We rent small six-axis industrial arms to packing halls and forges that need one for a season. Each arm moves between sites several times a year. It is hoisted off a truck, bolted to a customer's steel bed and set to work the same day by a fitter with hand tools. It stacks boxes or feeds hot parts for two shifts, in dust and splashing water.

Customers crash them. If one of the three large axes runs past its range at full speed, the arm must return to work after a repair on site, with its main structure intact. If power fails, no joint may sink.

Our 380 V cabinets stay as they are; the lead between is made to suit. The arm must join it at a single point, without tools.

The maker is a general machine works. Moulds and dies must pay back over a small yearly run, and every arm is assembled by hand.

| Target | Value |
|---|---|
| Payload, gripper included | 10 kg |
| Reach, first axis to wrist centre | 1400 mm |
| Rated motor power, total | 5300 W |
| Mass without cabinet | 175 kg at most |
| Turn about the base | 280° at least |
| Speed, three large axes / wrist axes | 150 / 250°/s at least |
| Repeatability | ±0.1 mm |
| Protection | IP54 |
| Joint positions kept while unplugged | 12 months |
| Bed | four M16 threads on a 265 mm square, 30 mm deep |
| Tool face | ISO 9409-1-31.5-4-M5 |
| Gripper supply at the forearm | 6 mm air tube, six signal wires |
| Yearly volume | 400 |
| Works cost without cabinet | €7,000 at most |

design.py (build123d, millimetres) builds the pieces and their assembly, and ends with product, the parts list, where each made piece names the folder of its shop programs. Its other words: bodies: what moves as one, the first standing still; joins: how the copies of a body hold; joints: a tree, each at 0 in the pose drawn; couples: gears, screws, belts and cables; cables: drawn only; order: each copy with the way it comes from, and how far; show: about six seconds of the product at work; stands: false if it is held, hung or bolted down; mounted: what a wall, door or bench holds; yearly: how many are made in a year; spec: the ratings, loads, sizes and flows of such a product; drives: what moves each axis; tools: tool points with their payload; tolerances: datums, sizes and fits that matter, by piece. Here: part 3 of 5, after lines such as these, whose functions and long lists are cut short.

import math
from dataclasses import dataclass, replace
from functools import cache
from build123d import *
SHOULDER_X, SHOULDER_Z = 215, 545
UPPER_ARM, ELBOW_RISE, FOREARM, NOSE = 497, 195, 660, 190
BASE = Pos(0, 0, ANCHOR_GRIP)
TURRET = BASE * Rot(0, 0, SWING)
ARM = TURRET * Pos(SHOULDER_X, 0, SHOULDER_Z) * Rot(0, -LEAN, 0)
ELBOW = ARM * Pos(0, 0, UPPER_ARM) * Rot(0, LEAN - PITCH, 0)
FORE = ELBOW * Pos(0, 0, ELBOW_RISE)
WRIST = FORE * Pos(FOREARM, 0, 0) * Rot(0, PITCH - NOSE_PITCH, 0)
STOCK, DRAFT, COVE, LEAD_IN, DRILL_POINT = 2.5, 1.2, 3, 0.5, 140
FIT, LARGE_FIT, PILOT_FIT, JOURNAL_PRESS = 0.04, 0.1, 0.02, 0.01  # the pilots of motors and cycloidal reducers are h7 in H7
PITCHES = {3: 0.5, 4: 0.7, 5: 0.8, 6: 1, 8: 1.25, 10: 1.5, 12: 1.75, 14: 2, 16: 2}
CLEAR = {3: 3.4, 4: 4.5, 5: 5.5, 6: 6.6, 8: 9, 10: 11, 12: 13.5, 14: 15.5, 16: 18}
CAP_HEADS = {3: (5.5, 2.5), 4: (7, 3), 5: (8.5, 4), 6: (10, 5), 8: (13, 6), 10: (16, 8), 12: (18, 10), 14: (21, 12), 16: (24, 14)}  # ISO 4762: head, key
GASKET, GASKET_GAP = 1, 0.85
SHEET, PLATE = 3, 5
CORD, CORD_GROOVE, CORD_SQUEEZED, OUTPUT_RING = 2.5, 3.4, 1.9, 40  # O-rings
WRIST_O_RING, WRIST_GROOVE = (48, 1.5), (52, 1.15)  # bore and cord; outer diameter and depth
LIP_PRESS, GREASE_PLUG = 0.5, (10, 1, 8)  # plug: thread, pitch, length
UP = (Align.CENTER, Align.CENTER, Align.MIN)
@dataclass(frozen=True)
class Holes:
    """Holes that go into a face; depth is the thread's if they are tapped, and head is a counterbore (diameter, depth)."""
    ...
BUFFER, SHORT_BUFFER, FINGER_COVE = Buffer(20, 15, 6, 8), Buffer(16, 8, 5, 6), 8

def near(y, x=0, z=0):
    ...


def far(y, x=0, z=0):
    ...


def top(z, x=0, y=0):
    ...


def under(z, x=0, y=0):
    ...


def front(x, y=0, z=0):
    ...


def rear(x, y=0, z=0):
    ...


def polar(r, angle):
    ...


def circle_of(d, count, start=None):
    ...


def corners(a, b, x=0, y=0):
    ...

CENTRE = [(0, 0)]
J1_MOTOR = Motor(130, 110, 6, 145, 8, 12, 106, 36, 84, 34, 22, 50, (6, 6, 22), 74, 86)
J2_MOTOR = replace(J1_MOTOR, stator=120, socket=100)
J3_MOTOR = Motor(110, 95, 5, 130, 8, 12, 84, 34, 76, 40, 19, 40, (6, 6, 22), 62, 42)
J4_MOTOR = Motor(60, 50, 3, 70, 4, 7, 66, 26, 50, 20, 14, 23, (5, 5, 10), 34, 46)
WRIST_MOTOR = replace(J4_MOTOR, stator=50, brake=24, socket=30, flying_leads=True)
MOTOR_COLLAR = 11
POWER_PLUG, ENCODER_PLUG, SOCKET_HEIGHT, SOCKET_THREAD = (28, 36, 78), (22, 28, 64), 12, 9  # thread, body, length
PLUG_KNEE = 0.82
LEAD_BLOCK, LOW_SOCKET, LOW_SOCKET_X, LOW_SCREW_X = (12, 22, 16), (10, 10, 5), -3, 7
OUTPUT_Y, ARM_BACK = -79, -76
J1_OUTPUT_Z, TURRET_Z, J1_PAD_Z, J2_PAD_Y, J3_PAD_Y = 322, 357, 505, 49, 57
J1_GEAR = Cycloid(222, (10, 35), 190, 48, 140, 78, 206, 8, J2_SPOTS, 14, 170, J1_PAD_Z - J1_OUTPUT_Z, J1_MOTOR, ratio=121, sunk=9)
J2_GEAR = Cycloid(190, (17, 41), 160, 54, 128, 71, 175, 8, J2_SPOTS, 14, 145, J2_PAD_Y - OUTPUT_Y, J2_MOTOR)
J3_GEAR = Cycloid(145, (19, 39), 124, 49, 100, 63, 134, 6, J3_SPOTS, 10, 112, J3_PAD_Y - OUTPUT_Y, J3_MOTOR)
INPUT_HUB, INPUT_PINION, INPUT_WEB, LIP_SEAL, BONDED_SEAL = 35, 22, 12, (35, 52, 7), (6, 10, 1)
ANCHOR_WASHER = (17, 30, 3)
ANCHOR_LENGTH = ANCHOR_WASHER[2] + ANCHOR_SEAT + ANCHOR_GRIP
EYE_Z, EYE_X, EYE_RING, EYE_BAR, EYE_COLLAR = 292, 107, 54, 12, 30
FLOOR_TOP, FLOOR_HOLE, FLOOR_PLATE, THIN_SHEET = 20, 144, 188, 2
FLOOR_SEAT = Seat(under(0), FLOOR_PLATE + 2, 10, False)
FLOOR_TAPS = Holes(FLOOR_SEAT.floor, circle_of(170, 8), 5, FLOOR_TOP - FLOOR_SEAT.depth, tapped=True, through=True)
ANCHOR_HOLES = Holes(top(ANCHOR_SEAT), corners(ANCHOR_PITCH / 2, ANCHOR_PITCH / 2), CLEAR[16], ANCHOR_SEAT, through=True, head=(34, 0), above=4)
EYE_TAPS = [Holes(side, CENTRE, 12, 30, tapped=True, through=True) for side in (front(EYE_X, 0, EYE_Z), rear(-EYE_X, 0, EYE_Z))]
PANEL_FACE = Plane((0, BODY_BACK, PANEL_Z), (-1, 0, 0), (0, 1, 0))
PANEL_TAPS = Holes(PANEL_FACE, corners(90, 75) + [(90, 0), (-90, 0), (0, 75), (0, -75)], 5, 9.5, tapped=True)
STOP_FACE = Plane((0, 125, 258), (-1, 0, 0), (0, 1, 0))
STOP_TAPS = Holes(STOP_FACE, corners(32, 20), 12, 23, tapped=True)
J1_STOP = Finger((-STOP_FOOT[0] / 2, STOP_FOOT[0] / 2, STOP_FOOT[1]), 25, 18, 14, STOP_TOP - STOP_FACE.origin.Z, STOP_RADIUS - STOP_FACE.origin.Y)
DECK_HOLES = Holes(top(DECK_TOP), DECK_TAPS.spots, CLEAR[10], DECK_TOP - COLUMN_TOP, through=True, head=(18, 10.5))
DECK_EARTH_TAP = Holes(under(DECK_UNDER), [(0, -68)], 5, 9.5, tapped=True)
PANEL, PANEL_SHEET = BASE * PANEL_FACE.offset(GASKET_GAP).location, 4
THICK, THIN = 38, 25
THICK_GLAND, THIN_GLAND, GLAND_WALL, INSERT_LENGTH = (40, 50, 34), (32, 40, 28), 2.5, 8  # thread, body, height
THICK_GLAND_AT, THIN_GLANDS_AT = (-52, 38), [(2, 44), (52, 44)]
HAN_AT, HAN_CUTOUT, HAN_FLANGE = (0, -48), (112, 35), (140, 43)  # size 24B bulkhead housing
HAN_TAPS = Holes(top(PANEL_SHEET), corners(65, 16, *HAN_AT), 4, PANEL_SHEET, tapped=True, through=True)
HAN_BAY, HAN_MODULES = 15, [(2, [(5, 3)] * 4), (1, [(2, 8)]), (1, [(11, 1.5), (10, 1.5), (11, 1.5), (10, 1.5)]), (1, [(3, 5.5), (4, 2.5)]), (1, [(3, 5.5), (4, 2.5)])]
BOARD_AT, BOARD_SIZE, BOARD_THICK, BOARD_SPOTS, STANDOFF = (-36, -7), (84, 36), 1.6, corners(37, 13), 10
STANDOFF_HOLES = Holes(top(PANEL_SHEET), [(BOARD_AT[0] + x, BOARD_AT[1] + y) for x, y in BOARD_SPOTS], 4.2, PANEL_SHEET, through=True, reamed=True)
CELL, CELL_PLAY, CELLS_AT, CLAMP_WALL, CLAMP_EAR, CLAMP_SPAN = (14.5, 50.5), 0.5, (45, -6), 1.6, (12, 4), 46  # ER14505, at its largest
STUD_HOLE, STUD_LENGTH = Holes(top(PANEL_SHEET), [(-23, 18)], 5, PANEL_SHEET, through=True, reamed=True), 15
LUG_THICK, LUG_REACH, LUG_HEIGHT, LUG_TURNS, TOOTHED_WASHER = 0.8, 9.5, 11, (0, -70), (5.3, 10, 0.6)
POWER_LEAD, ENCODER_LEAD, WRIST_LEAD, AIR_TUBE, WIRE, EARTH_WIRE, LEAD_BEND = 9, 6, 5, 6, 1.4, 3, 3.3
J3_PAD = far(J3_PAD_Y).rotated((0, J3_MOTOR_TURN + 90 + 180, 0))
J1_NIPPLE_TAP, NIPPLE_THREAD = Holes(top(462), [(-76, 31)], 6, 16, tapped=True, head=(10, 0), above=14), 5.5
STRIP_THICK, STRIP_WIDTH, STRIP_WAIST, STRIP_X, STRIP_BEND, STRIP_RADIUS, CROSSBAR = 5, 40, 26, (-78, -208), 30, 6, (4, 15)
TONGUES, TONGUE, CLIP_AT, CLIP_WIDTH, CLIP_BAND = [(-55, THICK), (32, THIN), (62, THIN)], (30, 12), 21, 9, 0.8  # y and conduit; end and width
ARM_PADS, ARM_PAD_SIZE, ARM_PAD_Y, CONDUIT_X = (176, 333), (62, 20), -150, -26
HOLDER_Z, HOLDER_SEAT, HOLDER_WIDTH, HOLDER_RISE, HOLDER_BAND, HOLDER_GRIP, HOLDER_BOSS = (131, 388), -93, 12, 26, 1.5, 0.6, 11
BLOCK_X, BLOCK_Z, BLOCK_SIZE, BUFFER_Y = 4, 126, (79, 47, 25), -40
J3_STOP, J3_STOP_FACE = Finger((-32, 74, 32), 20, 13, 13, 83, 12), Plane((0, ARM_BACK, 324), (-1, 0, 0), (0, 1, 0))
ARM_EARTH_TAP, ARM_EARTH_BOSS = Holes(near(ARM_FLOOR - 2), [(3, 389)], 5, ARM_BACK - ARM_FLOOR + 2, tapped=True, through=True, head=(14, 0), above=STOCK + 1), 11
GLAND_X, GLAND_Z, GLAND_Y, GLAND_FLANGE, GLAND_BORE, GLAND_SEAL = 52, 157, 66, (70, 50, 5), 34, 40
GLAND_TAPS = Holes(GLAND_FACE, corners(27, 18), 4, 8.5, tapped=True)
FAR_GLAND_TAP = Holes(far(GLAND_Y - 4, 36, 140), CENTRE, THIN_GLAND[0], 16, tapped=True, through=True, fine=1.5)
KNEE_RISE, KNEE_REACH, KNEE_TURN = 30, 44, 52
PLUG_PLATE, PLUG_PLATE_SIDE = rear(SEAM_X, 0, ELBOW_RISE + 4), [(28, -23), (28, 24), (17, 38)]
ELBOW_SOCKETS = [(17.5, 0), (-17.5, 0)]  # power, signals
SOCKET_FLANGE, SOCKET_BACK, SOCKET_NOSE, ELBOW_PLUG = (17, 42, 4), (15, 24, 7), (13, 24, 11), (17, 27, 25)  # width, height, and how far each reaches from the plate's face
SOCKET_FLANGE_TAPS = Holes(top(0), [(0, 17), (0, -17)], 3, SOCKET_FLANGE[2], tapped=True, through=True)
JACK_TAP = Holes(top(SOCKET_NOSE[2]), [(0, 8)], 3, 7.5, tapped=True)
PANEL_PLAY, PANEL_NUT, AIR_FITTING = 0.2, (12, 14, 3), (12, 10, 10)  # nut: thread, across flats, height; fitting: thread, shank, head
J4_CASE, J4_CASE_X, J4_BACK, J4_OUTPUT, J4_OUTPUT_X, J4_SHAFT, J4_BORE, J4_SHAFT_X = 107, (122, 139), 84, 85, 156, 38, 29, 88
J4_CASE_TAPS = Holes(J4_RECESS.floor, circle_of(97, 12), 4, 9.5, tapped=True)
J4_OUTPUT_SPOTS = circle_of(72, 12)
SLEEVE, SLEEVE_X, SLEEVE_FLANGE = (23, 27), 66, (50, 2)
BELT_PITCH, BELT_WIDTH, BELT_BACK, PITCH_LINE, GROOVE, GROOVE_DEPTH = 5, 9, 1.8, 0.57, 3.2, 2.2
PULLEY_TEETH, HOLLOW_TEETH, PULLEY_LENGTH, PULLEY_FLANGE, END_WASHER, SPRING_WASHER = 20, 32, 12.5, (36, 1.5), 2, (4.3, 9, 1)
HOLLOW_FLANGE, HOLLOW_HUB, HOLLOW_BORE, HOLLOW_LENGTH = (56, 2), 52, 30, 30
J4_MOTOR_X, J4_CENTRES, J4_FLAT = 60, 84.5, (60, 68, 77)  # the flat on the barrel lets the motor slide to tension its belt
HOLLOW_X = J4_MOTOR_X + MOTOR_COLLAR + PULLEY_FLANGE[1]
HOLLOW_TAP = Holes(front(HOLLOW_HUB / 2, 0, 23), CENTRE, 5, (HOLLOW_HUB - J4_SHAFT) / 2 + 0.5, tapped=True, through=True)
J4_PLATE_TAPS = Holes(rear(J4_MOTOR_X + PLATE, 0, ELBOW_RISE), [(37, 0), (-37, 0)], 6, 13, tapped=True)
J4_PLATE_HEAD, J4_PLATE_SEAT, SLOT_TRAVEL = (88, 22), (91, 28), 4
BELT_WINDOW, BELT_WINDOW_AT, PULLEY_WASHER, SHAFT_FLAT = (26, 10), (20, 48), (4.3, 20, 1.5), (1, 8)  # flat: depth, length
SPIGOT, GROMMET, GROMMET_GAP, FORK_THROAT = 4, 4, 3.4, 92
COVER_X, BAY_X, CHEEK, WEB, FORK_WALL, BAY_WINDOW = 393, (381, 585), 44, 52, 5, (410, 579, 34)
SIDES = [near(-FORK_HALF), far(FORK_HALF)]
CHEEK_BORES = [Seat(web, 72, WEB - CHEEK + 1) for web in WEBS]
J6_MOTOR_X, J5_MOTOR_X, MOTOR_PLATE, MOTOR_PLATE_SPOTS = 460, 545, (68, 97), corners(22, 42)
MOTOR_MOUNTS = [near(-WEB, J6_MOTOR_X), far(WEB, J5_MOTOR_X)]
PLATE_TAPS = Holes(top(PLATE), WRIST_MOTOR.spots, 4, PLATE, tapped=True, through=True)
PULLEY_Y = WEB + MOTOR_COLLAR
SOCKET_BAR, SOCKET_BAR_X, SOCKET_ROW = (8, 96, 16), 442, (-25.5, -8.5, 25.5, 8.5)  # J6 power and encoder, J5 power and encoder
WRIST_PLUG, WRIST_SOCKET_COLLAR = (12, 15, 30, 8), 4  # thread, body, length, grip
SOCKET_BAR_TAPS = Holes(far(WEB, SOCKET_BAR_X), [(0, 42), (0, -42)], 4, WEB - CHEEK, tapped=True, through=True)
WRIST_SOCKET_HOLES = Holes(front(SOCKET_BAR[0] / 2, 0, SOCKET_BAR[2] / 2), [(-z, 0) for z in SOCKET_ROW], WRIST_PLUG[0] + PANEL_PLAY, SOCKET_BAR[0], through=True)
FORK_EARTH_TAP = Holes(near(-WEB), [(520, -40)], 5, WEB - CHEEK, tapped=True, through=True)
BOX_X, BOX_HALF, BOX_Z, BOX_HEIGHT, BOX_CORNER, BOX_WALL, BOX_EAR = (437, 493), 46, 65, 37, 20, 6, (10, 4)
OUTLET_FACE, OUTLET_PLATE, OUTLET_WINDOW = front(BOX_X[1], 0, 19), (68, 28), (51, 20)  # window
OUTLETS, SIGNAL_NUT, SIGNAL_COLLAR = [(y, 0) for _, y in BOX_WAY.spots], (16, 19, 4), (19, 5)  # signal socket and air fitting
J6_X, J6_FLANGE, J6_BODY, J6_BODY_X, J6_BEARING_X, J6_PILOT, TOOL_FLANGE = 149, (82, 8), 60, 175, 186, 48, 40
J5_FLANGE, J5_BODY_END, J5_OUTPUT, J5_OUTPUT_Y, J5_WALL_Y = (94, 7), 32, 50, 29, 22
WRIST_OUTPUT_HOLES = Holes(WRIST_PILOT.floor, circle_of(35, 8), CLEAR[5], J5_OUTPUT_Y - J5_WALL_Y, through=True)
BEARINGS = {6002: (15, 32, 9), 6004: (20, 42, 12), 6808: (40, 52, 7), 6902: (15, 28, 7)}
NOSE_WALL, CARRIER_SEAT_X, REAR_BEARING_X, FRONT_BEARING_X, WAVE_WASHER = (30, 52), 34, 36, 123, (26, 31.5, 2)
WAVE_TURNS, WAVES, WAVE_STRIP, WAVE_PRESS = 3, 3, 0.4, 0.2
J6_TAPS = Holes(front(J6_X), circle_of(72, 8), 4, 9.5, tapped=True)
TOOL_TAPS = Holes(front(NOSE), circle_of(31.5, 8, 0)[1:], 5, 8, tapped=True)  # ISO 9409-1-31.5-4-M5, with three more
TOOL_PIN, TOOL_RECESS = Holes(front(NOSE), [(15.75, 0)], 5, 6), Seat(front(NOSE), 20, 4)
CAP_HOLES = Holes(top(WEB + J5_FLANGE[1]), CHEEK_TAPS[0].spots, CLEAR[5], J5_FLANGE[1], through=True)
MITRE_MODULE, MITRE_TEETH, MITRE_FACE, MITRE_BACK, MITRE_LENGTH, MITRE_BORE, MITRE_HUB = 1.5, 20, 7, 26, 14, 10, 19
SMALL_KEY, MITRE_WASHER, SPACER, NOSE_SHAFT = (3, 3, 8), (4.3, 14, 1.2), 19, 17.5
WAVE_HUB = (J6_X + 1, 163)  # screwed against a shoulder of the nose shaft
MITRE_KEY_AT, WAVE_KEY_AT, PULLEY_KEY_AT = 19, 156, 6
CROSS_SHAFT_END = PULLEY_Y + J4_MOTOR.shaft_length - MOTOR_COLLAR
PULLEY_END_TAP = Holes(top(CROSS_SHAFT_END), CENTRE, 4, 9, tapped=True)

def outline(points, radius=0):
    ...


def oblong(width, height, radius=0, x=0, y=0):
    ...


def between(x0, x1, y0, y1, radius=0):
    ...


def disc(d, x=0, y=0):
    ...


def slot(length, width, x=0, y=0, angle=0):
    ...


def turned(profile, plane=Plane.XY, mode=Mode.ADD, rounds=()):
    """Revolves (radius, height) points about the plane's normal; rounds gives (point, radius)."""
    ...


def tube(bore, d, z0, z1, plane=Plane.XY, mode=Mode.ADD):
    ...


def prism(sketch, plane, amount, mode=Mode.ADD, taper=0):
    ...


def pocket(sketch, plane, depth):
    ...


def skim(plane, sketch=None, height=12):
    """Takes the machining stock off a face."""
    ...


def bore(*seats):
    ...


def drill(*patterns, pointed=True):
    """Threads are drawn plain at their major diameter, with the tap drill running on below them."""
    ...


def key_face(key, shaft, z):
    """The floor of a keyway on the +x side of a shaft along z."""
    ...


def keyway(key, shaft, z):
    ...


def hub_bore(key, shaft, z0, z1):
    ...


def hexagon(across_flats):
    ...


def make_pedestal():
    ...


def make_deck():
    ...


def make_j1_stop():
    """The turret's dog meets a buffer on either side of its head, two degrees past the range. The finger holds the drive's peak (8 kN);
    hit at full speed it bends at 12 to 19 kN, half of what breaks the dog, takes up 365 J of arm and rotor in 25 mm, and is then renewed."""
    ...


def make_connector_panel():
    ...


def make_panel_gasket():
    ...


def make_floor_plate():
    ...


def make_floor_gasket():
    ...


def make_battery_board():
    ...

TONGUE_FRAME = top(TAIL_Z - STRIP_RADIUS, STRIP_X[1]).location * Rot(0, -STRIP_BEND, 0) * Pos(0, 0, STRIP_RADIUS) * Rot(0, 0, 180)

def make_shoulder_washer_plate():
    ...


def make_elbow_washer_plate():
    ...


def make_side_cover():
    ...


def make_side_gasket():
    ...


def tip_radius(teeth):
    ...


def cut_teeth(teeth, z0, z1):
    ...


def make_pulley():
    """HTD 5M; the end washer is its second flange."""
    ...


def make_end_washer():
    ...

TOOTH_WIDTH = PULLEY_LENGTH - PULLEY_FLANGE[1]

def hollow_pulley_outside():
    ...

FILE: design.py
def hollow_pulley_inside():
    r, floor = J4_SHAFT / 2, J4_SHAFT_X - HOLLOW_X
    return [(r + LEAD_IN, HOLLOW_LENGTH), (r, HOLLOW_LENGTH - LEAD_IN), (r, floor), (HOLLOW_BORE / 2, floor), (HOLLOW_BORE / 2, 0)]


HOLLOW_TAPS = [HOLLOW_TAP, replace(HOLLOW_TAP, face=Plane(Rot(0, 0, 90) * HOLLOW_TAP.face.location))]
FLAT_DEPTH = (J4_SHAFT - HOLLOW_HUB) / 2 - SHAFT_FLAT[0]


def make_hollow_pulley():
    with BuildPart() as part:
        turned(hollow_pulley_outside() + hollow_pulley_inside())
        cut_teeth(HOLLOW_TEETH, 0, TOOTH_WIDTH)
        drill(*HOLLOW_TAPS)
    return part.part


def motor_plate_outline():
    with BuildSketch() as sketch:
        RectangleRounded(*MOTOR_PLATE, 6)
        Circle(WRIST_MOTOR.pilot / 2 + 0.1, mode=Mode.SUBTRACT)
        with Locations(MOTOR_PLATE_SPOTS):
            SlotCenterToCenter(SLOT_TRAVEL, CLEAR[5], mode=Mode.SUBTRACT)
    return sketch.sketch


def make_wrist_motor_plate():
    with BuildPart() as part:
        extrude(motor_plate_outline(), PLATE)
        drill(PLATE_TAPS)
    return part.part


def j4_plate_outline():
    """The motor hangs below a yoke that clears the cable sleeve; through two windows the belt's spans are plucked and gauged."""
    half, (wide, high), z = J4_MOTOR.frame / 2, J4_PLATE_HEAD, J4_CENTRES
    right = [(half, -half), (half, z - 20), (wide / 2, z - high / 2), (wide / 2, z + high / 2), (16, z + high / 2), (16, z - 16)]
    with BuildSketch() as sketch:
        add(outline(right + [(-x, y) for x, y in right[::-1]], 5))
        Circle(J4_MOTOR.pilot / 2 + 0.1, mode=Mode.SUBTRACT)
        with Locations([(x, z) for x, _ in J4_PLATE_TAPS.spots]):
            SlotCenterToCenter(SLOT_TRAVEL, CLEAR[6], rotation=90, mode=Mode.SUBTRACT)
        with Locations([(s * BELT_WINDOW_AT[0], BELT_WINDOW_AT[1]) for s in (1, -1)]):
            SlotOverall(*BELT_WINDOW, rotation=90, mode=Mode.SUBTRACT)
    return sketch.sketch


def make_j4_motor_plate():
    with BuildPart() as part:
        extrude(j4_plate_outline(), PLATE)
        drill(PLATE_TAPS)
    return part.part


def sleeve_outside():
    r, (d, thick) = SLEEVE[1] / 2, SLEEVE_FLANGE
    return [(r - LEAD_IN, SLEEVE_X), (r, SLEEVE_X + LEAD_IN), (r, J4_OUTPUT_X - thick), (d / 2 - 0.1, J4_OUTPUT_X - thick), (d / 2 - 0.1, J4_OUTPUT_X)]


def make_cable_sleeve():
    r = SLEEVE[0] / 2
    with BuildPart() as part:
        turned(sleeve_outside() + [(r + 1, J4_OUTPUT_X), (r, J4_OUTPUT_X - 1), (r, SLEEVE_X)], front(0))
    return part.part


# ---------------------------------------------------------------- bought parts, to their outside sizes
def thread(plane, d, z0, z1, male=False, pitch=None):
    return {"male": male, "d": d, "pitch": pitch or PITCHES[d], "from": tuple(plane.offset(z0).origin), "to": tuple(plane.offset(z1).origin)}


def threads(*patterns):
    return [thread(Plane(place), h.d, -h.head[1] if h.head else 0, -h.depth, pitch=h.pitch) for h in patterns if h.tapped for place in h.places()]


def shank(d, length):
    c = min(0.12 * d, 0.6)
    return [(0, -length), (d / 2 - c, -length), (d / 2, c - length), (d / 2, 0)]


@cache
def make_cap_screw(d, length):
    head, key = CAP_HEADS[d]
    with BuildPart() as part:
        turned(shank(d, length) + [(head / 2, 0), (head / 2, 0.9 * d), (head / 2 - 0.1 * d, d), (0, d)])
        pocket(hexagon(key), top(d), 0.55 * d)
    return part.part


@cache
def make_button_screw(d=4, length=10):
    with BuildPart() as part:
        turned(shank(d, length) + [(0.95 * d, 0), (0.95 * d, 0.08 * d), (0.75 * d, 0.36 * d), (0.4 * d, 0.55 * d), (0, 0.55 * d)])
        pocket(hexagon(2.5), top(0.55 * d), 0.33 * d)
    return part.part


@cache
def make_set_screw(d, length):
    with BuildPart() as part:
        turned(shank(d, length) + [(0, 0)])
        pocket(hexagon(d / 2), top(0), 0.39 * length)
    return part.part


@cache
def make_ring(bore_d, d, length):
    with BuildPart() as part:
        tube(bore_d, d, 0, length)
    return part.part


def make_wave_washer():
    """Its nested turns are drawn as one."""
    (bore_d, d, room), stack = WAVE_WASHER, WAVE_TURNS * WAVE_STRIP
    heights = {angle: (room + WAVE_PRESS - stack) * (1 - math.cos(math.radians(WAVES * angle))) / 2 for angle in range(0, 360, 15)}
    rims = [Edge.make_spline([(*polar(size / 2, angle), z) for angle, z in heights.items()], periodic=True, parameters=[*heights, 360]) for size in (bore_d, d)]
    with BuildPart() as part:
        add(Solid.extrude(Face.make_surface_from_curves(*rims), (0, 0, stack)))
    return part.part


def make_dowel(d=6, length=16):
    with BuildPart() as part:
        Cylinder(d / 2, length, align=UP)
        chamfer(part.edges().filter_by(GeomType.CIRCLE), 0.1 * d)
    return part.part


@cache
def make_o_ring(bore_d, cord=CORD):
    with BuildPart() as part:
        Torus((bore_d + cord) / 2, cord / 2)
    return part.part


@cache
def make_key(key):
    """DIN 6885 A, lying on z = 0."""
    with BuildPart() as part:
        extrude(slot(key[2], key[0]), key[1])
    return part.part


def raceway(number, gap):
    """Where the two rings of a ball bearing meet; the balls and seals are drawn as part of the outer ring"""
    d, outer, width = BEARINGS[number]
    r = (d + 0.32 * (outer - d)) / 2 + gap
    return [(r, 0.3), (r, 0.3 * width + gap), (r - 0.6, 0.3 * width + gap), (r - 0.6, 0.7 * width - gap), (r, 0.7 * width - gap), (r, width - 0.3)]


@cache
def make_inner_ring(number):
    (d, _, width), race = BEARINGS[number], raceway(number, 0)
    with BuildPart() as part:
        turned([(d / 2, 0), (race[0][0], 0), *race[1:-1], (race[0][0], width), (d / 2, width)])
    return part.part


@cache
def make_outer_ring(number):
    d, outer, width = BEARINGS[number]
    r = (outer - 0.32 * (outer - d)) / 2
    with BuildPart() as part:
        turned([*raceway(number, 0.03), (r, width - 0.3), (r, width), (outer / 2, width), (outer / 2, 0), (r, 0), (r, 0.3)])
    return part.part


@cache
def make_lip_seal(size=LIP_SEAL):
    """Its open side, toward the grease, lies on z = 0."""
    r, outer, width = size[0] / 2, size[1] / 2, size[2]
    t = min(2, (outer - r) / 4)
    with BuildPart() as part:
        turned([(outer, 0), (outer, width), (r + t / 2, width), (r, 2), (r + t / 2, 1), (r + 1.5 * t, 1), (r + 1.5 * t, width - t), (outer - t, width - t), (outer - t, 0)])
    return part.part


def make_dust_seal(recess, d, gap):
    """Its sleeve is pressed into the mouth of a reducer's recess; its lip presses on the next link."""
    r, lip = recess / 2, gap + LIP_PRESS
    with BuildPart() as part:
        turned([(r - 4, -4), (r, -4), (r, 0), (d / 2, 0), (d / 2, gap - 1), (r + 1, gap - 1), (r, lip), (r - 1.5, lip), (r - 4, 1)])
    return part.part


@cache
def make_buffer(buffer):
    r, height = buffer.d / 2, buffer.height
    with BuildPart() as part:
        turned(shank(buffer.screw, buffer.stud) + [(r, 0), (r, height), (0, height)], rounds=[((r, height), height // 2)])
    return part.part


def make_grease_nipple():
    """DIN 71412 A."""
    with BuildPart() as part:
        turned(shank(J1_NIPPLE_TAP.d, NIPPLE_THREAD) + [(3, 4), (2.2, 6), (3.25, 8), (3.25, 9), (2, 11), (0, 11)])
        extrude(hexagon(7), 3)
    return part.part


def make_lifting_eye():
    """DIN 580 M12."""
    with BuildPart() as part:
        turned(shank(12, 20.5) + [(EYE_COLLAR / 2, 0), (EYE_COLLAR / 2, 5), (8, 11), (0, 11)])
        with Locations(near(0, 0, 4 + EYE_RING / 2)):
            Torus((EYE_RING - EYE_BAR) / 2, EYE_BAR / 2)
    return part.part


def motor_profile(motor):
    """The frame's section, with a relief down each corner for the screws, and grooves on the large frames."""
    half, relief = motor.frame / 2, motor.spots[0][0] - CAP_HEADS[motor.screw][0] / 2 - 1
    with BuildSketch() as sketch:
        Rectangle(motor.frame, motor.frame)
        for x, y in corners(relief + half / 2, relief + half / 2):
            add(oblong(half, half, CAP_HEADS[motor.screw][0] / 2, x, y), mode=Mode.SUBTRACT)
        if not motor.small:
            with Locations([Rot(0, 0, a) * Pos(half, s * (relief - 12)) for a in range(0, 360, 90) for s in (1, -1)]):
                Rectangle(5, 6, mode=Mode.SUBTRACT)
    return sketch.sketch


def low_socket(play=0):
    """One corner is cut off as its key."""
    a, b = (v / 2 + play for v in LOW_SOCKET[:2])
    return outline([(LOW_SOCKET_X + x, y) for x, y in ((-a, -b), (a, -b), (a, b - 3), (a - 3, b), (-a, b))])


def low_socket_tap(face):
    return Holes(face, [(LOW_SCREW_X, 0)], 3, 5.5, tapped=True)


def motor_socket(motor, face, plug):
    """A threaded round socket with its key; a small motor has a low socket, or an outlet for a short lead of its own."""
    if motor.flying_leads:
        prism(oblong(*LEAD_BLOCK[1:], 2), face.offset(-4), LEAD_BLOCK[0] + 4)
    elif motor.small:
        prism(low_socket(), face, LOW_SOCKET[2])
        drill(low_socket_tap(face))
    else:
        prism(oblong(plug[0] + 8, plug[0] + 8, 3), face.offset(-8), SOCKET_HEIGHT + 8)
        tube(plug[0] - 6, plug[0], SOCKET_HEIGHT, SOCKET_HEIGHT + SOCKET_THREAD, face)
        prism(oblong(3, 3, 0, plug[0] / 2 - 4), face.offset(SOCKET_HEIGHT), SOCKET_THREAD)


def socket_threads(motor, face, plug):
    if motor.small:
        return [] if motor.flying_leads else threads(low_socket_tap(face))
    return [thread(face, plug[0], SOCKET_HEIGHT, SOCKET_HEIGHT + SOCKET_THREAD, True, 1.5)]


def rotor_journal(motor):
    return motor.shaft + 3


@cache
def make_stator(motor):
    with BuildPart() as part:
        extrude(oblong(motor.frame, motor.frame, motor.frame / 12), motor.flange)
        extrude(motor_profile(motor), motor.stator)
        tube(0, motor.pilot - PILOT_FIT, -motor.spigot, 0)
        motor_socket(motor, motor.power_socket, POWER_PLUG)
        tube(0, rotor_journal(motor) + 0.06, -motor.spigot, motor.stator, mode=Mode.SUBTRACT)
        tube(0, motor.rotor + 1, motor.flange + 6, motor.stator - 6, mode=Mode.SUBTRACT)
        drill(Holes(top(motor.flange), motor.spots, CLEAR[motor.screw], motor.flange, through=True))
    return part.part


@cache
def make_brake(motor):
    with BuildPart() as part:
        prism(motor_profile(motor), top(motor.stator), motor.brake)
        chamfer(part.edges().group_by(Axis.Z)[-1], 1)
        tube(0, rotor_journal(motor) + 0.06, motor.stator, motor.length, mode=Mode.SUBTRACT)
    return part.part


@cache
def make_encoder(motor):
    z0, z1 = motor.length, motor.length + motor.cap_length
    with BuildPart() as part:
        prism(oblong(motor.cap, motor.cap, motor.cap / 4), top(z0), motor.cap_length)
        fillet(part.edges().group_by(Axis.Z)[-1], 3)
        pocket(disc(0.6 * motor.cap), top(z1), 1)
        motor_socket(motor, motor.encoder_socket, ENCODER_PLUG)
        tube(0, 10, z0, z0 + 12, mode=Mode.SUBTRACT)
    return part.part


def rotor_tap(motor):
    return Holes(under(-motor.shaft_length), CENTRE, 4 if motor.small else 6, 9.5 if motor.small else 16, tapped=True)


def rotor_key(motor):
    return motor.key, motor.shaft, -MOTOR_COLLAR - PULLEY_KEY_AT if motor.small else 4 + motor.key[2] / 2 - motor.shaft_length


@cache
def make_rotor(motor):
    r, neck, collar = (motor.shaft - 0.02) / 2, rotor_journal(motor) / 2, -MOTOR_COLLAR if motor.small else -motor.spigot
    z0, z1, tip = motor.flange + 6.1, motor.stator - 6.1, -motor.shaft_length
    with BuildPart() as part:
        turned([(0, tip), (r - LEAD_IN, tip), (r, tip + LEAD_IN), (r, collar), (neck, collar), (neck, z0), (motor.rotor / 2, z0), (motor.rotor / 2, z1), (neck, z1),
                (neck, motor.length - 1), (4.5, motor.length - 1), (4.5, motor.length + 10), (0, motor.length + 10)])
        keyway(*rotor_key(motor))
        drill(rotor_tap(motor))
    return part.part


def plug_end(plug, angled):
    """Where the lead leaves a plug."""
    return front(0.65 * plug[2], 0, PLUG_KNEE * plug[2]) if angled else top(plug[2])


@cache
def make_plug(plug, angled):
    """A round plug, straight or with a knee toward +x: coupling nut, shell and cable clamp."""
    (size, d, length), end = plug, plug_end(plug, angled)
    r, knee = d / 2, PLUG_KNEE * length
    with BuildPart() as part:
        turned([(size / 2, 0), (r, 0), (r, 16), (r - 2.5, 17), (r - 2.5, knee - 4), (0, knee - 4), (0, SOCKET_THREAD + 1), (size / 2, SOCKET_THREAD + 1)])
        if angled:
            prism(oblong(d - 2, d - 2, 7), top(knee - r + 1), d - 2)
        turned([(0, -0.5 * length), (r - 0.5, -0.5 * length), (r - 0.5, -0.25 * length), (r - 6, -0.15 * length), (r - 7, 0), (0, 0)], end)
        prism(oblong(d + 4, 6, 2), end.offset(-8), 6)
    return part.part


def make_low_plug():
    with BuildPart() as part:
        extrude(oblong(*LEAD_BLOCK[1:], 2), LEAD_BLOCK[0])
        prism(low_socket(0.1), Plane.XY, LOW_SOCKET[2] + 0.5, Mode.SUBTRACT)
        drill(Holes(top(LEAD_BLOCK[0]), [(LOW_SCREW_X, 0)], CLEAR[3], LEAD_BLOCK[0], through=True))
    return part.part


@cache
def make_wrist_socket():
    """Its collar lies behind the socket bar; one thread takes the panel nut and the plug's coupling nut, and the mouth is keyed."""
    (size, _, _, grip), (_, flats, nut) = WRIST_PLUG, PANEL_NUT
    with BuildPart() as part:
        prism(hexagon(flats), top(-SOCKET_BAR[0]), -WRIST_SOCKET_COLLAR)
        tube(0, size, -SOCKET_BAR[0], nut)
        tube(size - 3, size, nut, nut + grip)
        prism(oblong(1.5, 2, 0, 0, size / 2 - 2), top(nut), grip)
    return part.part


@cache
def make_panel_nut(nut):
    size, flats, height = nut
    with BuildPart() as part:
        extrude(hexagon(flats), height)
        tube(0, size, 0, height, mode=Mode.SUBTRACT)
    return part.part


def socket_nose(play=0):
    """One corner is cut off as its key."""
    a, b = (v / 2 + play for v in SOCKET_NOSE[:2])
    return outline([(-a, -b), (a - 3, -b), (a, 3 - b), (a, b), (-a, b)], 1)


@cache
def make_elbow_socket():
    with BuildPart() as part:
        for wide, high, depth in (SOCKET_FLANGE, SOCKET_BACK):
            prism(oblong(wide, high, 2), Plane.XY, -depth)
        extrude(socket_nose(), SOCKET_NOSE[2])
        drill(SOCKET_FLANGE_TAPS, JACK_TAP)
    return part.part


@cache
def make_elbow_plug():
    (wide, high, end), start = ELBOW_PLUG, SHEET + 0.5
    with BuildPart() as part:
        prism(oblong(wide, high, 2), top(start), end - start)
        extrude(socket_nose(0.1), SOCKET_NOSE[2], mode=Mode.SUBTRACT)
        drill(Holes(top(end), JACK_TAP.spots, CLEAR[3], end - SOCKET_NOSE[2], through=True))
    return part.part


def make_wrist_plug():
    size, d, length, grip = WRIST_PLUG
    with BuildPart() as part:
        turned([(size / 2, 0), (d / 2, 0), (d / 2, 11), (d / 2 - 1.5, 12), (d / 2 - 1.5, length - 6), (4, length), (0, length), (0, grip + 1), (size / 2, grip + 1)])
    return part.part


def ring_groove(bore_d, z):
    tube(bore_d + CORD - CORD_GROOVE, bore_d + CORD + CORD_GROOVE, z, z + CORD_SQUEEZED, mode=Mode.SUBTRACT)


def main_bearing(gear):
    """Where the carrier's races lie in the case."""
    return gear.carrier / 2 + 7, gear.flange[0] + 4, gear.pilot_end - 8


@cache
def make_cycloid_case(gear):
    (z0, z1), r, inner, pilot = gear.flange, gear.d / 2, gear.carrier / 2 + 0.05, (gear.pilot - PILOT_FIT) / 2
    race, a, b = main_bearing(gear)
    nose = [(inner, z0)] if gear.sunk else [(inner, 5), (pilot - 1, 5), (pilot - 1, z0)]
    with BuildPart() as part:
        turned(nose + [(r, z0), (r, z1), (pilot, z1), (pilot, gear.pilot_end - 1), (pilot - 1, gear.pilot_end), (inner, gear.pilot_end), (inner, b), (race, b), (race, a), (inner, a)])
        ring_groove(gear.case_ring, gear.pilot_end + 0.2 - CORD_SQUEEZED)
        drill(Holes(under(z0), gear.spots, CLEAR[gear.screw], z1 - z0, through=True, head=(14, gear.sunk) if gear.sunk else None))
    return part.part


def output_taps(gear):
    return Holes(under(0), gear.output, gear.output_screw, 2 * gear.output_screw, tapped=True)


@cache
def make_cycloid_output(gear):
    r, (race, a, b) = (gear.carrier - FIT) / 2, main_bearing(gear)
    with BuildPart() as part:
        turned([(8, 0), (r - LEAD_IN, 0), (r, LEAD_IN), (r, a + 0.05), (race - 0.05, a + 0.05), (race - 0.05, b - 0.05), (r, b - 0.05), (r, gear.length),
                (INPUT_PINION / 2 + 0.5, gear.length), (INPUT_PINION / 2 + 0.5, gear.length - 24), (8, gear.length - 24)])
        ring_groove(OUTPUT_RING, 0)
        drill(output_taps(gear))
    return part.part


@cache
def make_input_gear(gear):
    """The reducer's own input gear, bored and keyed for the motor; its teeth are not drawn"""
    motor, tip, r = gear.motor, gear.shaft_tip, INPUT_HUB / 2
    start, hub, end = gear.length - 20, max(tip - INPUT_WEB, gear.length + 2), gear.motor_z - motor.spigot - 3
    with BuildPart() as part:
        turned([(0, start), (INPUT_PINION / 2, start), (INPUT_PINION / 2, hub), (r - 1.5, hub), (r, hub + 3), (r, end), (0, end)])
        hub_bore(motor.key, motor.shaft, tip, end)
        drill(Holes(under(start), CENTRE, CLEAR[6], tip - start, through=True, head=(11, tip - INPUT_WEB - start)))
    return part.part


J4_OUTPUT_TAPS = Holes(front(J4_OUTPUT_X), J4_OUTPUT_SPOTS, 4, 11, tapped=True)


def make_j4_case():
    (x0, x1), r, back, shaft = J4_CASE_X, (J4_CASE - FIT) / 2, J4_BACK / 2, J4_SHAFT / 2 + 0.05
    with BuildPart() as part:
        turned([(shaft, x0 - 12), (back, x0 - 12), (back, x0), (r - LEAD_IN, x0), (r, x0 + LEAD_IN), (r, x1), (38, x1), (38, x1 - 3), (42, x1 - 3), (42, x0 + 3), (34, x0 + 3), (34, x0 - 6), (shaft, x0 - 6)], front(0))
        drill(Holes(front(x1), J4_CASE_TAPS.spots, CLEAR[4], x1 - x0, through=True))
    return part.part


def make_j4_output():
    (x0, x1), r, x, shaft = J4_CASE_X, (J4_OUTPUT - FIT) / 2, J4_OUTPUT_X, J4_SHAFT / 2 + 0.05
    with BuildPart() as part:
        turned([(34, x0 + 3.05), (41.95, x0 + 3.05), (41.95, x1 - 3.05), (37.95, x1 - 3.05), (37.95, x1 + 1), (r, x1 + 1), (r, x - LEAD_IN), (r - LEAD_IN, x), (SLEEVE_FLANGE[0] / 2, x),
                (SLEEVE_FLANGE[0] / 2, x - SLEEVE_FLANGE[1]), (shaft + 1, x - SLEEVE_FLANGE[1]), (shaft + 1, x1), (31, x1), (31, x0 + 3.05)], front(0))
        drill(J4_OUTPUT_TAPS)
    return part.part


def make_j4_wave_generator():
    r, x0 = (J4_SHAFT - 0.02) / 2, J4_CASE_X[0]
    with BuildPart() as part:
        turned([(J4_BORE / 2, J4_SHAFT_X), (r, J4_SHAFT_X), (r, x0 - 5.9), (30.5, x0 - 5.9), (30.5, x0 + 10), (r, x0 + 10), (r, J4_OUTPUT_X - 5), (J4_BORE / 2, J4_OUTPUT_X - 5)], front(0))
        for tap in HOLLOW_TAPS:  # a sunk flat under each of the pulley's set screws
            skim(Plane(front(HOLLOW_X).location * tap.places(FLAT_DEPTH)[0]), oblong(J4_SHAFT, SHAFT_FLAT[1]))
    return part.part


J5_OUTPUT_TAPS = Holes(under(J5_OUTPUT_Y), WRIST_OUTPUT_HOLES.spots, 5, 10.5, tapped=True)
J5_INPUT_KEY = (J4_MOTOR.key, J4_MOTOR.shaft, PULLEY_Y + PULLEY_KEY_AT)


def make_j5_case():
    r, (d, thick), out = (CHEEK_BORES[1].d - FIT) / 2, J5_FLANGE, J5_OUTPUT / 2
    with BuildPart() as part:
        turned([(out + 0.05, J5_BODY_END), (r - LEAD_IN, J5_BODY_END), (r, J5_BODY_END + LEAD_IN), (r, WEB), (d / 2, WEB), (d / 2, WEB + thick), (25, WEB + thick), (25, WEB + thick + 2),
                (8.55, WEB + thick + 2), (8.55, WEB + 3), (out + 0.05, WEB + 3), (out + 0.05, 43), (out + 5, 43), (out + 5, 35), (out + 0.05, 35)])
        drill(CAP_HOLES)
    return part.part


def make_j5_output():
    r = (J5_OUTPUT - FIT) / 2
    with BuildPart() as part:
        turned([(0, J5_OUTPUT_Y), (r - LEAD_IN, J5_OUTPUT_Y), (r, J5_OUTPUT_Y + LEAD_IN), (r, 35.05), (r + 4.95, 35.05), (r + 4.95, 42.95), (r, 42.95), (r, WEB + 2), (r - 1, WEB + 2), (r - 1, 44), (0, 44)])
        drill(J5_OUTPUT_TAPS)
    return part.part


def make_j5_wave_generator():
    r = (J4_MOTOR.shaft - 0.02) / 2
    with BuildPart() as part:
        turned([(0, 45), (23.5, 45), (23.5, WEB + 2.9), (8.5, WEB + 2.9), (8.5, PULLEY_Y), (r, PULLEY_Y), (r, CROSS_SHAFT_END - LEAD_IN), (r - LEAD_IN, CROSS_SHAFT_END), (0, CROSS_SHAFT_END)])
        keyway(*J5_INPUT_KEY)
        drill(PULLEY_END_TAP)
    return part.part


def make_j6_case():
    (d, thick), r, pilot = J6_FLANGE, J6_BODY / 2, (J6_PILOT - FIT) / 2
    with BuildPart() as part:
        turned([(22, J6_X - 2.5), (pilot, J6_X - 2.5), (pilot, J6_X), (d / 2, J6_X), (d / 2, J6_X + thick), (r, J6_X + thick), (r, J6_BODY_X), (22, J6_BODY_X)], front(0))
        tube(2 * pilot, WRIST_GROOVE[0], 0, WRIST_GROOVE[1], front(J6_X), Mode.SUBTRACT)
        drill(Holes(front(J6_X + thick), J6_TAPS.spots, CLEAR[4], thick, through=True))
    return part.part


def make_j6_bearing():
    r, out = J6_BODY / 2, TOOL_FLANGE / 2 + 0.05
    with BuildPart() as part:
        turned([(out + 4, J6_BODY_X), (r, J6_BODY_X), (r, J6_BEARING_X - 1), (r - 1, J6_BEARING_X), (out + 2, J6_BEARING_X), (out + 2, J6_BEARING_X - 1), (out, J6_BEARING_X - 1), (out, J6_BEARING_X - 4), (out + 4, J6_BEARING_X - 4)], front(0))
        for x, y in circle_of(52, 12):
            prism(disc(4.5, x, y), front(J6_BEARING_X), 2.5)
            pocket(Pos(x, y) * hexagon(2), front(J6_BEARING_X + 2.5), 1.5)
    return part.part


def make_tool_flange():
    r = TOOL_FLANGE / 2
    with BuildPart() as part:
        turned([(0, 168), (20.5, 168), (20.5, J6_X + 5), (21.5, J6_X + 5), (21.5, J6_BODY_X + 0.05), (r + 4, J6_BODY_X + 0.05), (r + 4, J6_BEARING_X - 4.05), (r, J6_BEARING_X - 4.05), (r, NOSE - LEAD_IN),
                (r - LEAD_IN, NOSE), (3, NOSE), (3, NOSE - 9), (0, NOSE - 9)], front(0))
        bore(TOOL_RECESS)
        drill(TOOL_TAPS, TOOL_PIN, Holes(TOOL_RECESS.floor, circle_of(14, 6), 3, 4))
    return part.part


def make_j6_wave_generator():
    x0, x1 = WAVE_HUB
    with BuildPart() as part:
        turned([(0, x0), (10, x0), (10, x0 + 4), (20, x0 + 4), (20, x1 - 2), (10, x1 - 2), (10, x1), (0, x1)])
        hub_bore(SMALL_KEY, MITRE_BORE, x0, x1)
    return part.part


@cache
def make_mitre_gear():
    """Back face on z = 0, apex on the axis at MITRE_BACK; a gap lies on +x."""
    m, count, apex = MITRE_MODULE, MITRE_TEETH, Vector(0, 0, MITRE_BACK)
    pitch, s = m * count / 2, math.sqrt(0.5)
    cone = pitch / s
    on_back_cone = lambda rise, k=1: ((pitch + rise * s) * k, MITRE_BACK - (pitch - rise * s) * k)
    toe, base = 1 - MITRE_FACE / cone, cone * math.cos(math.radians(20))
    involute = lambda r: math.tan(math.acos(min(base / r, 1))) - math.acos(min(base / r, 1))
    flank = [polar(r, math.degrees((math.pi * m / 2 + 0.16) / (2 * cone) + involute(r) - involute(cone))) for r in (cone - 1.25 * m, base, cone - 0.4 * m, cone, cone + 0.5 * m, cone + 1.2 * m)]
    back = Plane((pitch, 0, MITRE_BACK - pitch), (1, 0, 1), (-1, 0, 1))
    gap = [back.from_local_coords((x - cone, y, 0)) for x, y in flank + [(x, -y) for x, y in flank[::-1]]]
    cutter = Solid.make_loft([Wire.make_polygon([apex + (p - apex) * k for p in gap]) for k in (1.05, 0.55)], ruled=True)
    heel, nose = on_back_cone(-2 * m), on_back_cone(-1.6 * m, toe)
    with BuildPart() as part:
        turned([(0, 0), (MITRE_HUB / 2, 0), (MITRE_HUB / 2, heel[1]), heel, on_back_cone(m), on_back_cone(m, toe), (nose[0] - nose[1] + MITRE_LENGTH, MITRE_LENGTH), (0, MITRE_LENGTH)])
        add([Rot(0, 0, 360 * k / count) * cutter for k in range(count)], mode=Mode.SUBTRACT)
        hub_bore(SMALL_KEY, MITRE_BORE, 0, MITRE_LENGTH)
    return part.part


def make_belt(driver, driven, centres):
    """Closed round pulleys at the origin and at x = centres; its teeth are drawn on the free spans."""
    r0, r1 = tip_radius(driver), tip_radius(driven)
    angle = 90 + math.degrees(math.asin((r1 - r0) / centres))

    def loop(out):
        (ax, ay), (bx, by) = polar(r0 + out, angle), polar(r1 + out, angle)
        with BuildSketch() as sketch:
            with BuildLine():
                ThreePointArc((ax, ay), (-r0 - out, 0), (ax, -ay))
                Line((ax, -ay), (centres + bx, -by))
                ThreePointArc((centres + bx, -by), (centres + r1 + out, 0), (centres + bx, by))
                Line((centres + bx, by), (ax, ay))
            make_face()
        return sketch.sketch

    (ax, ay), (dx, dy) = polar(r0 - 0.5, angle), polar(1, angle - 90)
    with BuildPart() as part:
        with BuildSketch():
            add(loop(BELT_BACK))
            add(loop(0), mode=Mode.SUBTRACT)
            with Locations([(ax + dx * t, s * (ay + dy * t)) for t in range(14, int(centres) - 16, BELT_PITCH) for s in (1, -1)]):
                Circle(1.5)
        extrude(amount=BELT_WIDTH)
    return part.part


@cache
def make_gland(gland, conduit):
    size, d, height = gland
    with BuildPart() as part:
        tube(0, size, -12, 0)
        extrude(hexagon(d - 4), 6)
        turned([(0, 6), (d / 2 - 3, 6), (d / 2, 9), (d / 2, height - 3), (d / 2 - 2, height), (0, height)])
        turned([(0, -12), (size / 2 - GLAND_WALL, -12), (size / 2 - GLAND_WALL, 8), (conduit / 2 + 0.2, 8), (conduit / 2 + 0.2, height), (0, height)], mode=Mode.SUBTRACT)
    return part.part


@cache
def make_insert(size, length, ways):
    """It seals and grips each lead; the slits through which they are laid in are not drawn"""
    with BuildPart() as part:
        tube(0, size, 0, length)
        for d, x, y in ways:
            prism(disc(d, x, y), Plane.XY, length, Mode.SUBTRACT)
    return part.part


@cache
def make_locknut(size):
    with BuildPart() as part:
        extrude(hexagon(size + 6), 5)
        tube(0, size, 0, 5, mode=Mode.SUBTRACT)
    return part.part

def make_elbow_gland():
    """A conduit gland with a knee toward +x, which swivels on its thread."""
    (size, d, _), end = THIN_GLAND, front(KNEE_REACH, 0, KNEE_RISE)
    with BuildPart() as part:
        tube(0, size, -12, 0)
        extrude(hexagon(d - 2), 6)
        turned([(0, 6), (size / 2, 6), (size / 2, KNEE_RISE + 16), (0, KNEE_RISE + 16)], rounds=[((size / 2, KNEE_RISE + 16), 12)])
        turned([(0, -KNEE_REACH), (15, -KNEE_REACH), (15, -22), (d / 2 - 2, -20), (d / 2 - 2, -2), (d / 2 - 4, 0), (0, 0)], end)
        tube(0, size - 2 * GLAND_WALL, -12, KNEE_RISE + 6, mode=Mode.SUBTRACT)
        tube(0, THIN + 0.4, -KNEE_REACH, 0, end, Mode.SUBTRACT)
    return part.part


def make_flange_gland():
    (length, width, thick), (size, d, height) = GLAND_FLANGE, THICK_GLAND
    with BuildPart() as part:
        extrude(oblong(length, width, 6), thick)
        turned([(0, thick), (d / 2 - 3, thick), (d / 2 - 3, 14), (d / 2 - 1, 16), (d / 2 - 1, height + 3), (d / 2 - 3, height + 5), (0, height + 5)])
        turned([(0, 0), (size / 2 - GLAND_WALL, 0), (size / 2 - GLAND_WALL, 10), (THICK / 2 + 0.2, 10), (THICK / 2 + 0.2, height + 5), (0, height + 5)], mode=Mode.SUBTRACT)
        tube(0, GLAND_SEAL, 0, GROMMET_GAP, mode=Mode.SUBTRACT)
        drill(Holes(top(thick), GLAND_TAPS.spots, CLEAR[4], thick, through=True))
    return part.part


HOLDER_TAP = Holes(under(0), CENTRE, 6, HOLDER_RISE - THICK / 2, tapped=True, through=True)


def make_conduit_holder():
    """A worm-drive band on a tapped boss, drawn shut into the conduit's ribs."""
    bore_d = THICK - HOLDER_GRIP
    worm = HOLDER_RISE + bore_d / 2 + 4.2
    with BuildPart() as part:
        tube(0, bore_d + 2 * HOLDER_BAND, -HOLDER_WIDTH / 2, HOLDER_WIDTH / 2, near(0, 0, HOLDER_RISE))
        tube(0, HOLDER_BOSS, 0, HOLDER_RISE)
        prism(disc(8), front(-7, 0, worm), 14)
        prism(hexagon(7), front(7, 0, worm), 5)
        tube(0, bore_d, -HOLDER_WIDTH, HOLDER_WIDTH, near(0, 0, HOLDER_RISE), Mode.SUBTRACT)
        drill(HOLDER_TAP)
    return part.part


@cache
def make_hose_clip(conduit):
    """Drawn shut round a conduit on the z axis and the tongue that lies on its +y side."""
    r, half = conduit / 2, TONGUE[1] / 2

    def loop(out):
        (x, y), high = polar(r + out, 38), r + STRIP_THICK + out
        with BuildSketch() as sketch:
            with BuildLine():
                ThreePointArc((x, y), (0, -r - out), (-x, y))
                Polyline((-x, y), (-half - out / 2, high), (half + out / 2, high), (x, y))
            make_face()
        return sketch.sketch

    with BuildPart() as part:
        prism(loop(CLIP_BAND), top(-CLIP_WIDTH / 2), CLIP_WIDTH)
        prism(loop(0), top(-CLIP_WIDTH / 2), CLIP_WIDTH, Mode.SUBTRACT)
        prism(disc(8), front(-7, -r - 4.2), 14)
        prism(hexagon(7), front(7, -r - 4.2), 5)
    return part.part


def make_harness_connector():
    """Bulkhead housing with its insert and two locking levers."""
    (length, width), (inner, narrow) = HAN_FLANGE, HAN_CUTOUT
    with BuildPart() as part:
        extrude(oblong(length, width, 3), 4)
        extrude(oblong(inner + 8, width, 4), 28)
        pocket(oblong(inner, narrow, 2), top(28), 16)
        prism(oblong(inner - 8, narrow - 7, 1), top(-18), 44)
        edge = -3 * HAN_BAY
        for bays, rows in HAN_MODULES:
            with BuildSketch(mode=Mode.PRIVATE) as contacts:
                for k, (count, d) in enumerate(rows):
                    with Locations((edge + (k + 0.5) * bays * HAN_BAY / len(rows), 0)), GridLocations(0, (narrow - 9) / count, 1, count):
                        Circle(d / 2)
            pocket(contacts.sketch, top(26), 6)
            edge += bays * HAN_BAY
        for sx, sy in corners(1, 1):
            prism(outline([(sx * 36, 12), (sx * 48, 10), (sx * 62, 34), (sx * 56, 44), (sx * 42, 40)], 3), near(sy * (width / 2 + 1) + 1), 2)
        for sx in (1, -1):
            prism(disc(6, sx * 54, 37), near(width / 2), width)
        drill(Holes(top(4), corners(65, 16), CLEAR[4], 4, through=True))
    return part.part


def make_standoff():
    with BuildPart() as part:
        tube(0, STANDOFF_HOLES.d, 0, PANEL_SHEET + STANDOFF)
        tube(0, 3, 0, PANEL_SHEET + STANDOFF, mode=Mode.SUBTRACT)
    return part.part


@cache
def make_stud():
    with BuildPart() as part:
        turned([(r, -z) for r, z in shank(STUD_HOLE.d, STUD_LENGTH) + [(0, 0)]])
    return part.part


@cache
def make_nut():
    with BuildPart() as part:
        extrude(hexagon(8), 4.7)
        tube(0, 7.2, 0, 6.2)
        tube(0, STUD_HOLE.d, 0, 6.2, mode=Mode.SUBTRACT)
    return part.part


@cache
def make_earth_lug():
    with BuildPart() as part:
        extrude(disc(10), LUG_THICK)
        extrude(between(0, LUG_REACH, -2.2, 2.2), LUG_THICK)
        extrude(disc(4.4, LUG_REACH), LUG_HEIGHT)
        tube(0, 5.3, 0, LUG_THICK, mode=Mode.SUBTRACT)
    return part.part


def make_cell():
    with BuildPart() as part:
        Cylinder(CELL[0] / 2, CELL[1])
        fillet(part.edges().filter_by(GeomType.CIRCLE), 1)
    return part.part


def make_signal_socket():
    """Its collar lies behind the outlet plate."""
    r, (collar, back) = SIGNAL_NUT[0] / 2, SIGNAL_COLLAR
    with BuildPart() as part:
        turned([(0, -SHEET - back), (collar / 2, -SHEET - back), (collar / 2, -SHEET), (r, -SHEET), (r, 13), (r - 2, 13), (r - 2, 7), (0, 7)])
    return part.part


@cache
def make_air_fitting():
    size, shank_length, head = AIR_FITTING
    with BuildPart() as part:
        tube(0, size, -shank_length, 0)
        extrude(hexagon(PANEL_NUT[1]), head / 2)
        tube(0, size - 1, head / 2, head)
        tube(0, AIR_TUBE + 0.2, -shank_length, head, mode=Mode.SUBTRACT)
    return part.part


# ---------------------------------------------------------------- where the drives lie
J1_AXIS = TURRET * top(J1_OUTPUT_Z).location
J2_AXIS = TURRET * far(OUTPUT_Y, SHOULDER_X, SHOULDER_Z).location
J3_AXIS = ELBOW * far(OUTPUT_Y).location
J2_OUTPUT, J3_OUTPUT = (ARM * far(OUTPUT_Y, 0, z).location for z in (0, UPPER_ARM))
J1_DRIVE = J1_AXIS * Rot(0, 0, -90)
J3_DRIVE = ELBOW * J3_PAD.offset(-J3_GEAR.motor_z).location
GEAR_DRIVES = [(J1_DRIVE, J1_GEAR), (J2_AXIS, J2_GEAR), (J3_DRIVE, J3_GEAR)]
J1_MOUNT, J2_MOUNT, J3_MOUNT = (drive * Pos(0, 0, gear.motor_z) for drive, gear in GEAR_DRIVES)
J4_PLATE = ELBOW * rear(J4_MOTOR_X + PLATE, 0, ELBOW_RISE - J4_CENTRES).location
J4_MOUNT = J4_PLATE * Pos(0, 0, PLATE) * Rot(0, 0, -90)
J6_PLATE, J5_PLATE = (FORE * mount.location for mount in MOTOR_MOUNTS)
J5_MOUNT, J6_MOUNT = (plate * Rot(180, 0, 0) for plate in (J5_PLATE, J6_PLATE))
J5_AXIS, CAP_AXIS = FORE * far(0, FOREARM).location, FORE * near(0, FOREARM).location
CROSS_AXIS, NOSE_AXIS = WRIST * near(0).location, WRIST * front(0).location
HALF_TOOTH = Rot(0, 0, 180 / MITRE_TEETH)
HOLLOW_PLACE = FORE * front(HOLLOW_X).location
FLIP = Rot(180, 0, 0)
MOUNTS = [(J1_MOUNT, J1_MOTOR), (J2_MOUNT, J2_MOTOR), (J3_MOUNT, J3_MOTOR), (J4_MOUNT, J4_MOTOR), (J5_MOUNT, WRIST_MOTOR), (J6_MOUNT, WRIST_MOTOR)]
PULLEYS = [mount * Pos(0, 0, -MOTOR_COLLAR) * FLIP for mount, _ in MOUNTS[3:]] + [axis * Pos(0, 0, PULLEY_Y) for axis in (J5_AXIS, CROSS_AXIS)]
MITRES = [axis * Pos(0, 0, MITRE_BACK) * FLIP for axis in (CROSS_AXIS, NOSE_AXIS * HALF_TOOTH)]
BELT_LIFT = PULLEY_FLANGE[1] + (TOOTH_WIDTH - BELT_WIDTH) / 2
SIDE_PLACES = [FORE * side.location for side in SIDES]
BOX_PLACE = FORE * Pos(0, 0, BOX_Z + GASKET_GAP)
SOCKET_BAR_PLACE = FORE * SOCKET_BAR_TAPS.face.location
WRIST_SOCKETS = [SOCKET_BAR_PLACE * place for place in WRIST_SOCKET_HOLES.places()]
OUTLET_PLACE = BOX_PLACE * OUTLET_FACE.offset(GASKET_GAP).location
SIGNAL_OUTLET, AIR_OUTLET = (OUTLET_PLACE * Pos(*spot, SHEET) for spot in OUTLETS)
PLUG_PLATE_PLACE = ELBOW * PLUG_PLATE.location
ELBOW_SOCKET_PLACES = [PLUG_PLATE_PLACE * Pos(*spot) for spot in ELBOW_SOCKETS]
AIR_FITTINGS = [AIR_OUTLET, PLUG_PLATE_PLACE * Pos(0, 0, SHEET)]
J4_PLUGS = [J4_MOUNT * face.location for face in (J4_MOTOR.power_socket, J4_MOTOR.encoder_socket)]
BLOCK_PLACE = ARM * Pos(BLOCK_X, ARM_BACK, BLOCK_Z - BLOCK_SIZE[2] / 2)
J3_STOP_PLACE = ARM * J3_STOP_FACE.location
STOP_PLACE = BASE * STOP_FACE.location
HOLDERS = [ARM * near(HOLDER_SEAT, CONDUIT_X, z).location for z in HOLDER_Z]
THICK_GLAND_PLACE, *THIN_GLAND_PLACES = (PANEL * Pos(*at, PANEL_SHEET) for at in (THICK_GLAND_AT, *THIN_GLANDS_AT))
FAR_GLAND = ELBOW * FAR_GLAND_TAP.face.location * Rot(0, 0, KNEE_TURN)
CLIPS = [TURRET * TONGUE_FRAME * front(CLIP_AT, -y, -d / 2).location for y, d in TONGUES]
BOARD_PLACE = PANEL * Pos(*BOARD_AT, -STANDOFF) * FLIP
CLAMP_PLACE = PANEL * Pos(*CELLS_AT) * FLIP
STUD_PLACE = PANEL * Pos(*STUD_HOLE.spots[0]) * FLIP
LUGS = [STUD_PLACE * Pos(0, 0, k * LUG_THICK) * Rot(0, 0, turn) for k, turn in enumerate(LUG_TURNS)] + [BASE * DECK_EARTH_TAP.places()[0] * Rot(0, 0, 90)]
EARTH_PADS = [ARM * ARM_EARTH_TAP.places()[0], FORE * FORK_EARTH_TAP.places()[0]]
LUGS += [EARTH_PADS[0] * Pos(0, 0, TOOTHED_WASHER[2]) * Rot(0, 0, -90), EARTH_PADS[1] * Pos(0, 0, TOOTHED_WASHER[2] + LUG_THICK) * Rot(0, 0, 90) * FLIP]
INPUT_WEBS = [drive * Pos(0, 0, gear.shaft_tip - INPUT_WEB) * FLIP for drive, gear in GEAR_DRIVES]
PULLEY_ENDS = [place * Pos(0, 0, PULLEY_LENGTH + (END_WASHER if k else PULLEY_WASHER[2])) for k, place in enumerate(PULLEYS)]
FLANGE_INSERT = ELBOW * near(-GLAND_Y, GLAND_X, GLAND_Z).location
FAR_INSERT = ELBOW * Pos(FAR_GLAND_TAP.face.origin) * near(-4).location
PLUG_TURNS = (0, 0, 180)
POWER_PLUGS = [mount * motor.power_socket.offset(SOCKET_HEIGHT).location * Rot(0, 0, turn) for (mount, motor), turn in zip(MOUNTS, PLUG_TURNS)]
ENCODER_PLUGS = [mount * motor.encoder_socket.offset(SOCKET_HEIGHT).location * Rot(0, 0, turn) for (mount, motor), turn in zip(MOUNTS, PLUG_TURNS)]
PLUG_NAMES = [("Angled power plug-1", "Angled encoder plug-1"), ("Power plug-1", "Encoder plug-1"), ("Angled power plug-2", "Encoder plug-2")]


def screws(frame, holes, lift, d, length):
    return [frame * place * make_cap_screw(d, length) for place in holes.places(lift)]


def plugs(frame, holes, sunk=0.5):
    return [frame * place * make_set_screw(holes.d, min(holes.d, GREASE_PLUG[2])) for place in holes.places(-sunk)]


def motor_screws(mount, motor, length):
    return [mount * Pos(x, y, motor.flange) * make_cap_screw(motor.screw, length) for x, y in motor.spots]


def finger_buffers(frame, stop):
    return [frame * stop.buffer_tap.face.location * side * make_buffer(SHORT_BUFFER) for side in (Location(), Pos(0, 0, -stop.head) * FLIP)]


def key_on(axis, key, shaft, z):
    return axis * key_face(key, shaft, z).location * make_key(key)


if __name__ == "__main__":
    side_cover, side_gasket, pulley, end_washer = make_side_cover(), make_side_gasket(), make_pulley(), make_end_washer()
    shoulder_plate, elbow_plate, motor_plate = make_shoulder_washer_plate(), make_elbow_washer_plate(), make_wrist_motor_plate()
    eye, holder, standoff, cell = make_lifting_eye(), make_conduit_holder(), make_standoff(), make_cell()
    assembly = Compound(children=[
        BASE * make_pedestal(),  # Pedestal-1
        *[BASE * place * make_ring(*ANCHOR_WASHER) for place in ANCHOR_HOLES.places()],  # Anchor washer
        *screws(BASE, ANCHOR_HOLES, ANCHOR_WASHER[2], 16, ANCHOR_LENGTH),  # Anchor screw
        BASE * FLOOR_SEAT.floor.location * make_floor_gasket(),  # Floor gasket-1
        BASE * FLOOR_SEAT.floor.offset(GASKET_GAP).location * make_floor_plate(),  # Floor plate-1
        *screws(BASE, FLOOR_TAPS, GASKET_GAP + THIN_SHEET, 5, 12),  # Floor screw
        *[BASE * tap.face.location * eye for tap in EYE_TAPS],  # Lifting eye
        BASE * make_deck(),  # Deck-1
        *screws(BASE, DECK_HOLES, -DECK_HOLES.head[1], 10, 25),  # Deck screw
        STOP_PLACE * make_j1_stop(),  # J1 stop-1
        *screws(BASE, STOP_TAPS, J1_STOP.thick, 12, 45),  # J1 stop screw
        *finger_buffers(STOP_PLACE, J1_STOP),  # Short buffer
        BASE * PANEL_FACE.location * make_panel_gasket(),  # Panel gasket-1
        PANEL * make_connector_panel(),  # Connector panel-1
        *screws(PANEL, replace(PANEL_TAPS, face=top(PANEL_SHEET)), 0, 5, 12),  # Panel screw
        PANEL * Pos(*HAN_AT, PANEL_SHEET) * make_harness_connector(),  # Harness connector-1
        *screws(PANEL, HAN_TAPS, 4, 4, 8),  # Connector screw
        THICK_GLAND_PLACE * make_gland(THICK_GLAND, THICK),  # Thick gland-1
        THICK_GLAND_PLACE * Pos(0, 0, -PANEL_SHEET - 5) * make_locknut(THICK_GLAND[0]),  # Thick locknut-1
        *[place * make_gland(THIN_GLAND, THIN) for place in THIN_GLAND_PLACES],  # Thin gland
        *[place * Pos(0, 0, -PANEL_SHEET - 5) * make_locknut(THIN_GLAND[0]) for place in THIN_GLAND_PLACES],  # Thin locknut
        *[PANEL * place * FLIP * standoff for place in STANDOFF_HOLES.places()],  # Standoff
        BOARD_PLACE * make_battery_board(),  # Battery board-1
        *[BOARD_PLACE * Pos(x, y, BOARD_THICK) * make_cap_screw(3, 8) for x, y in BOARD_SPOTS],  # Board screw
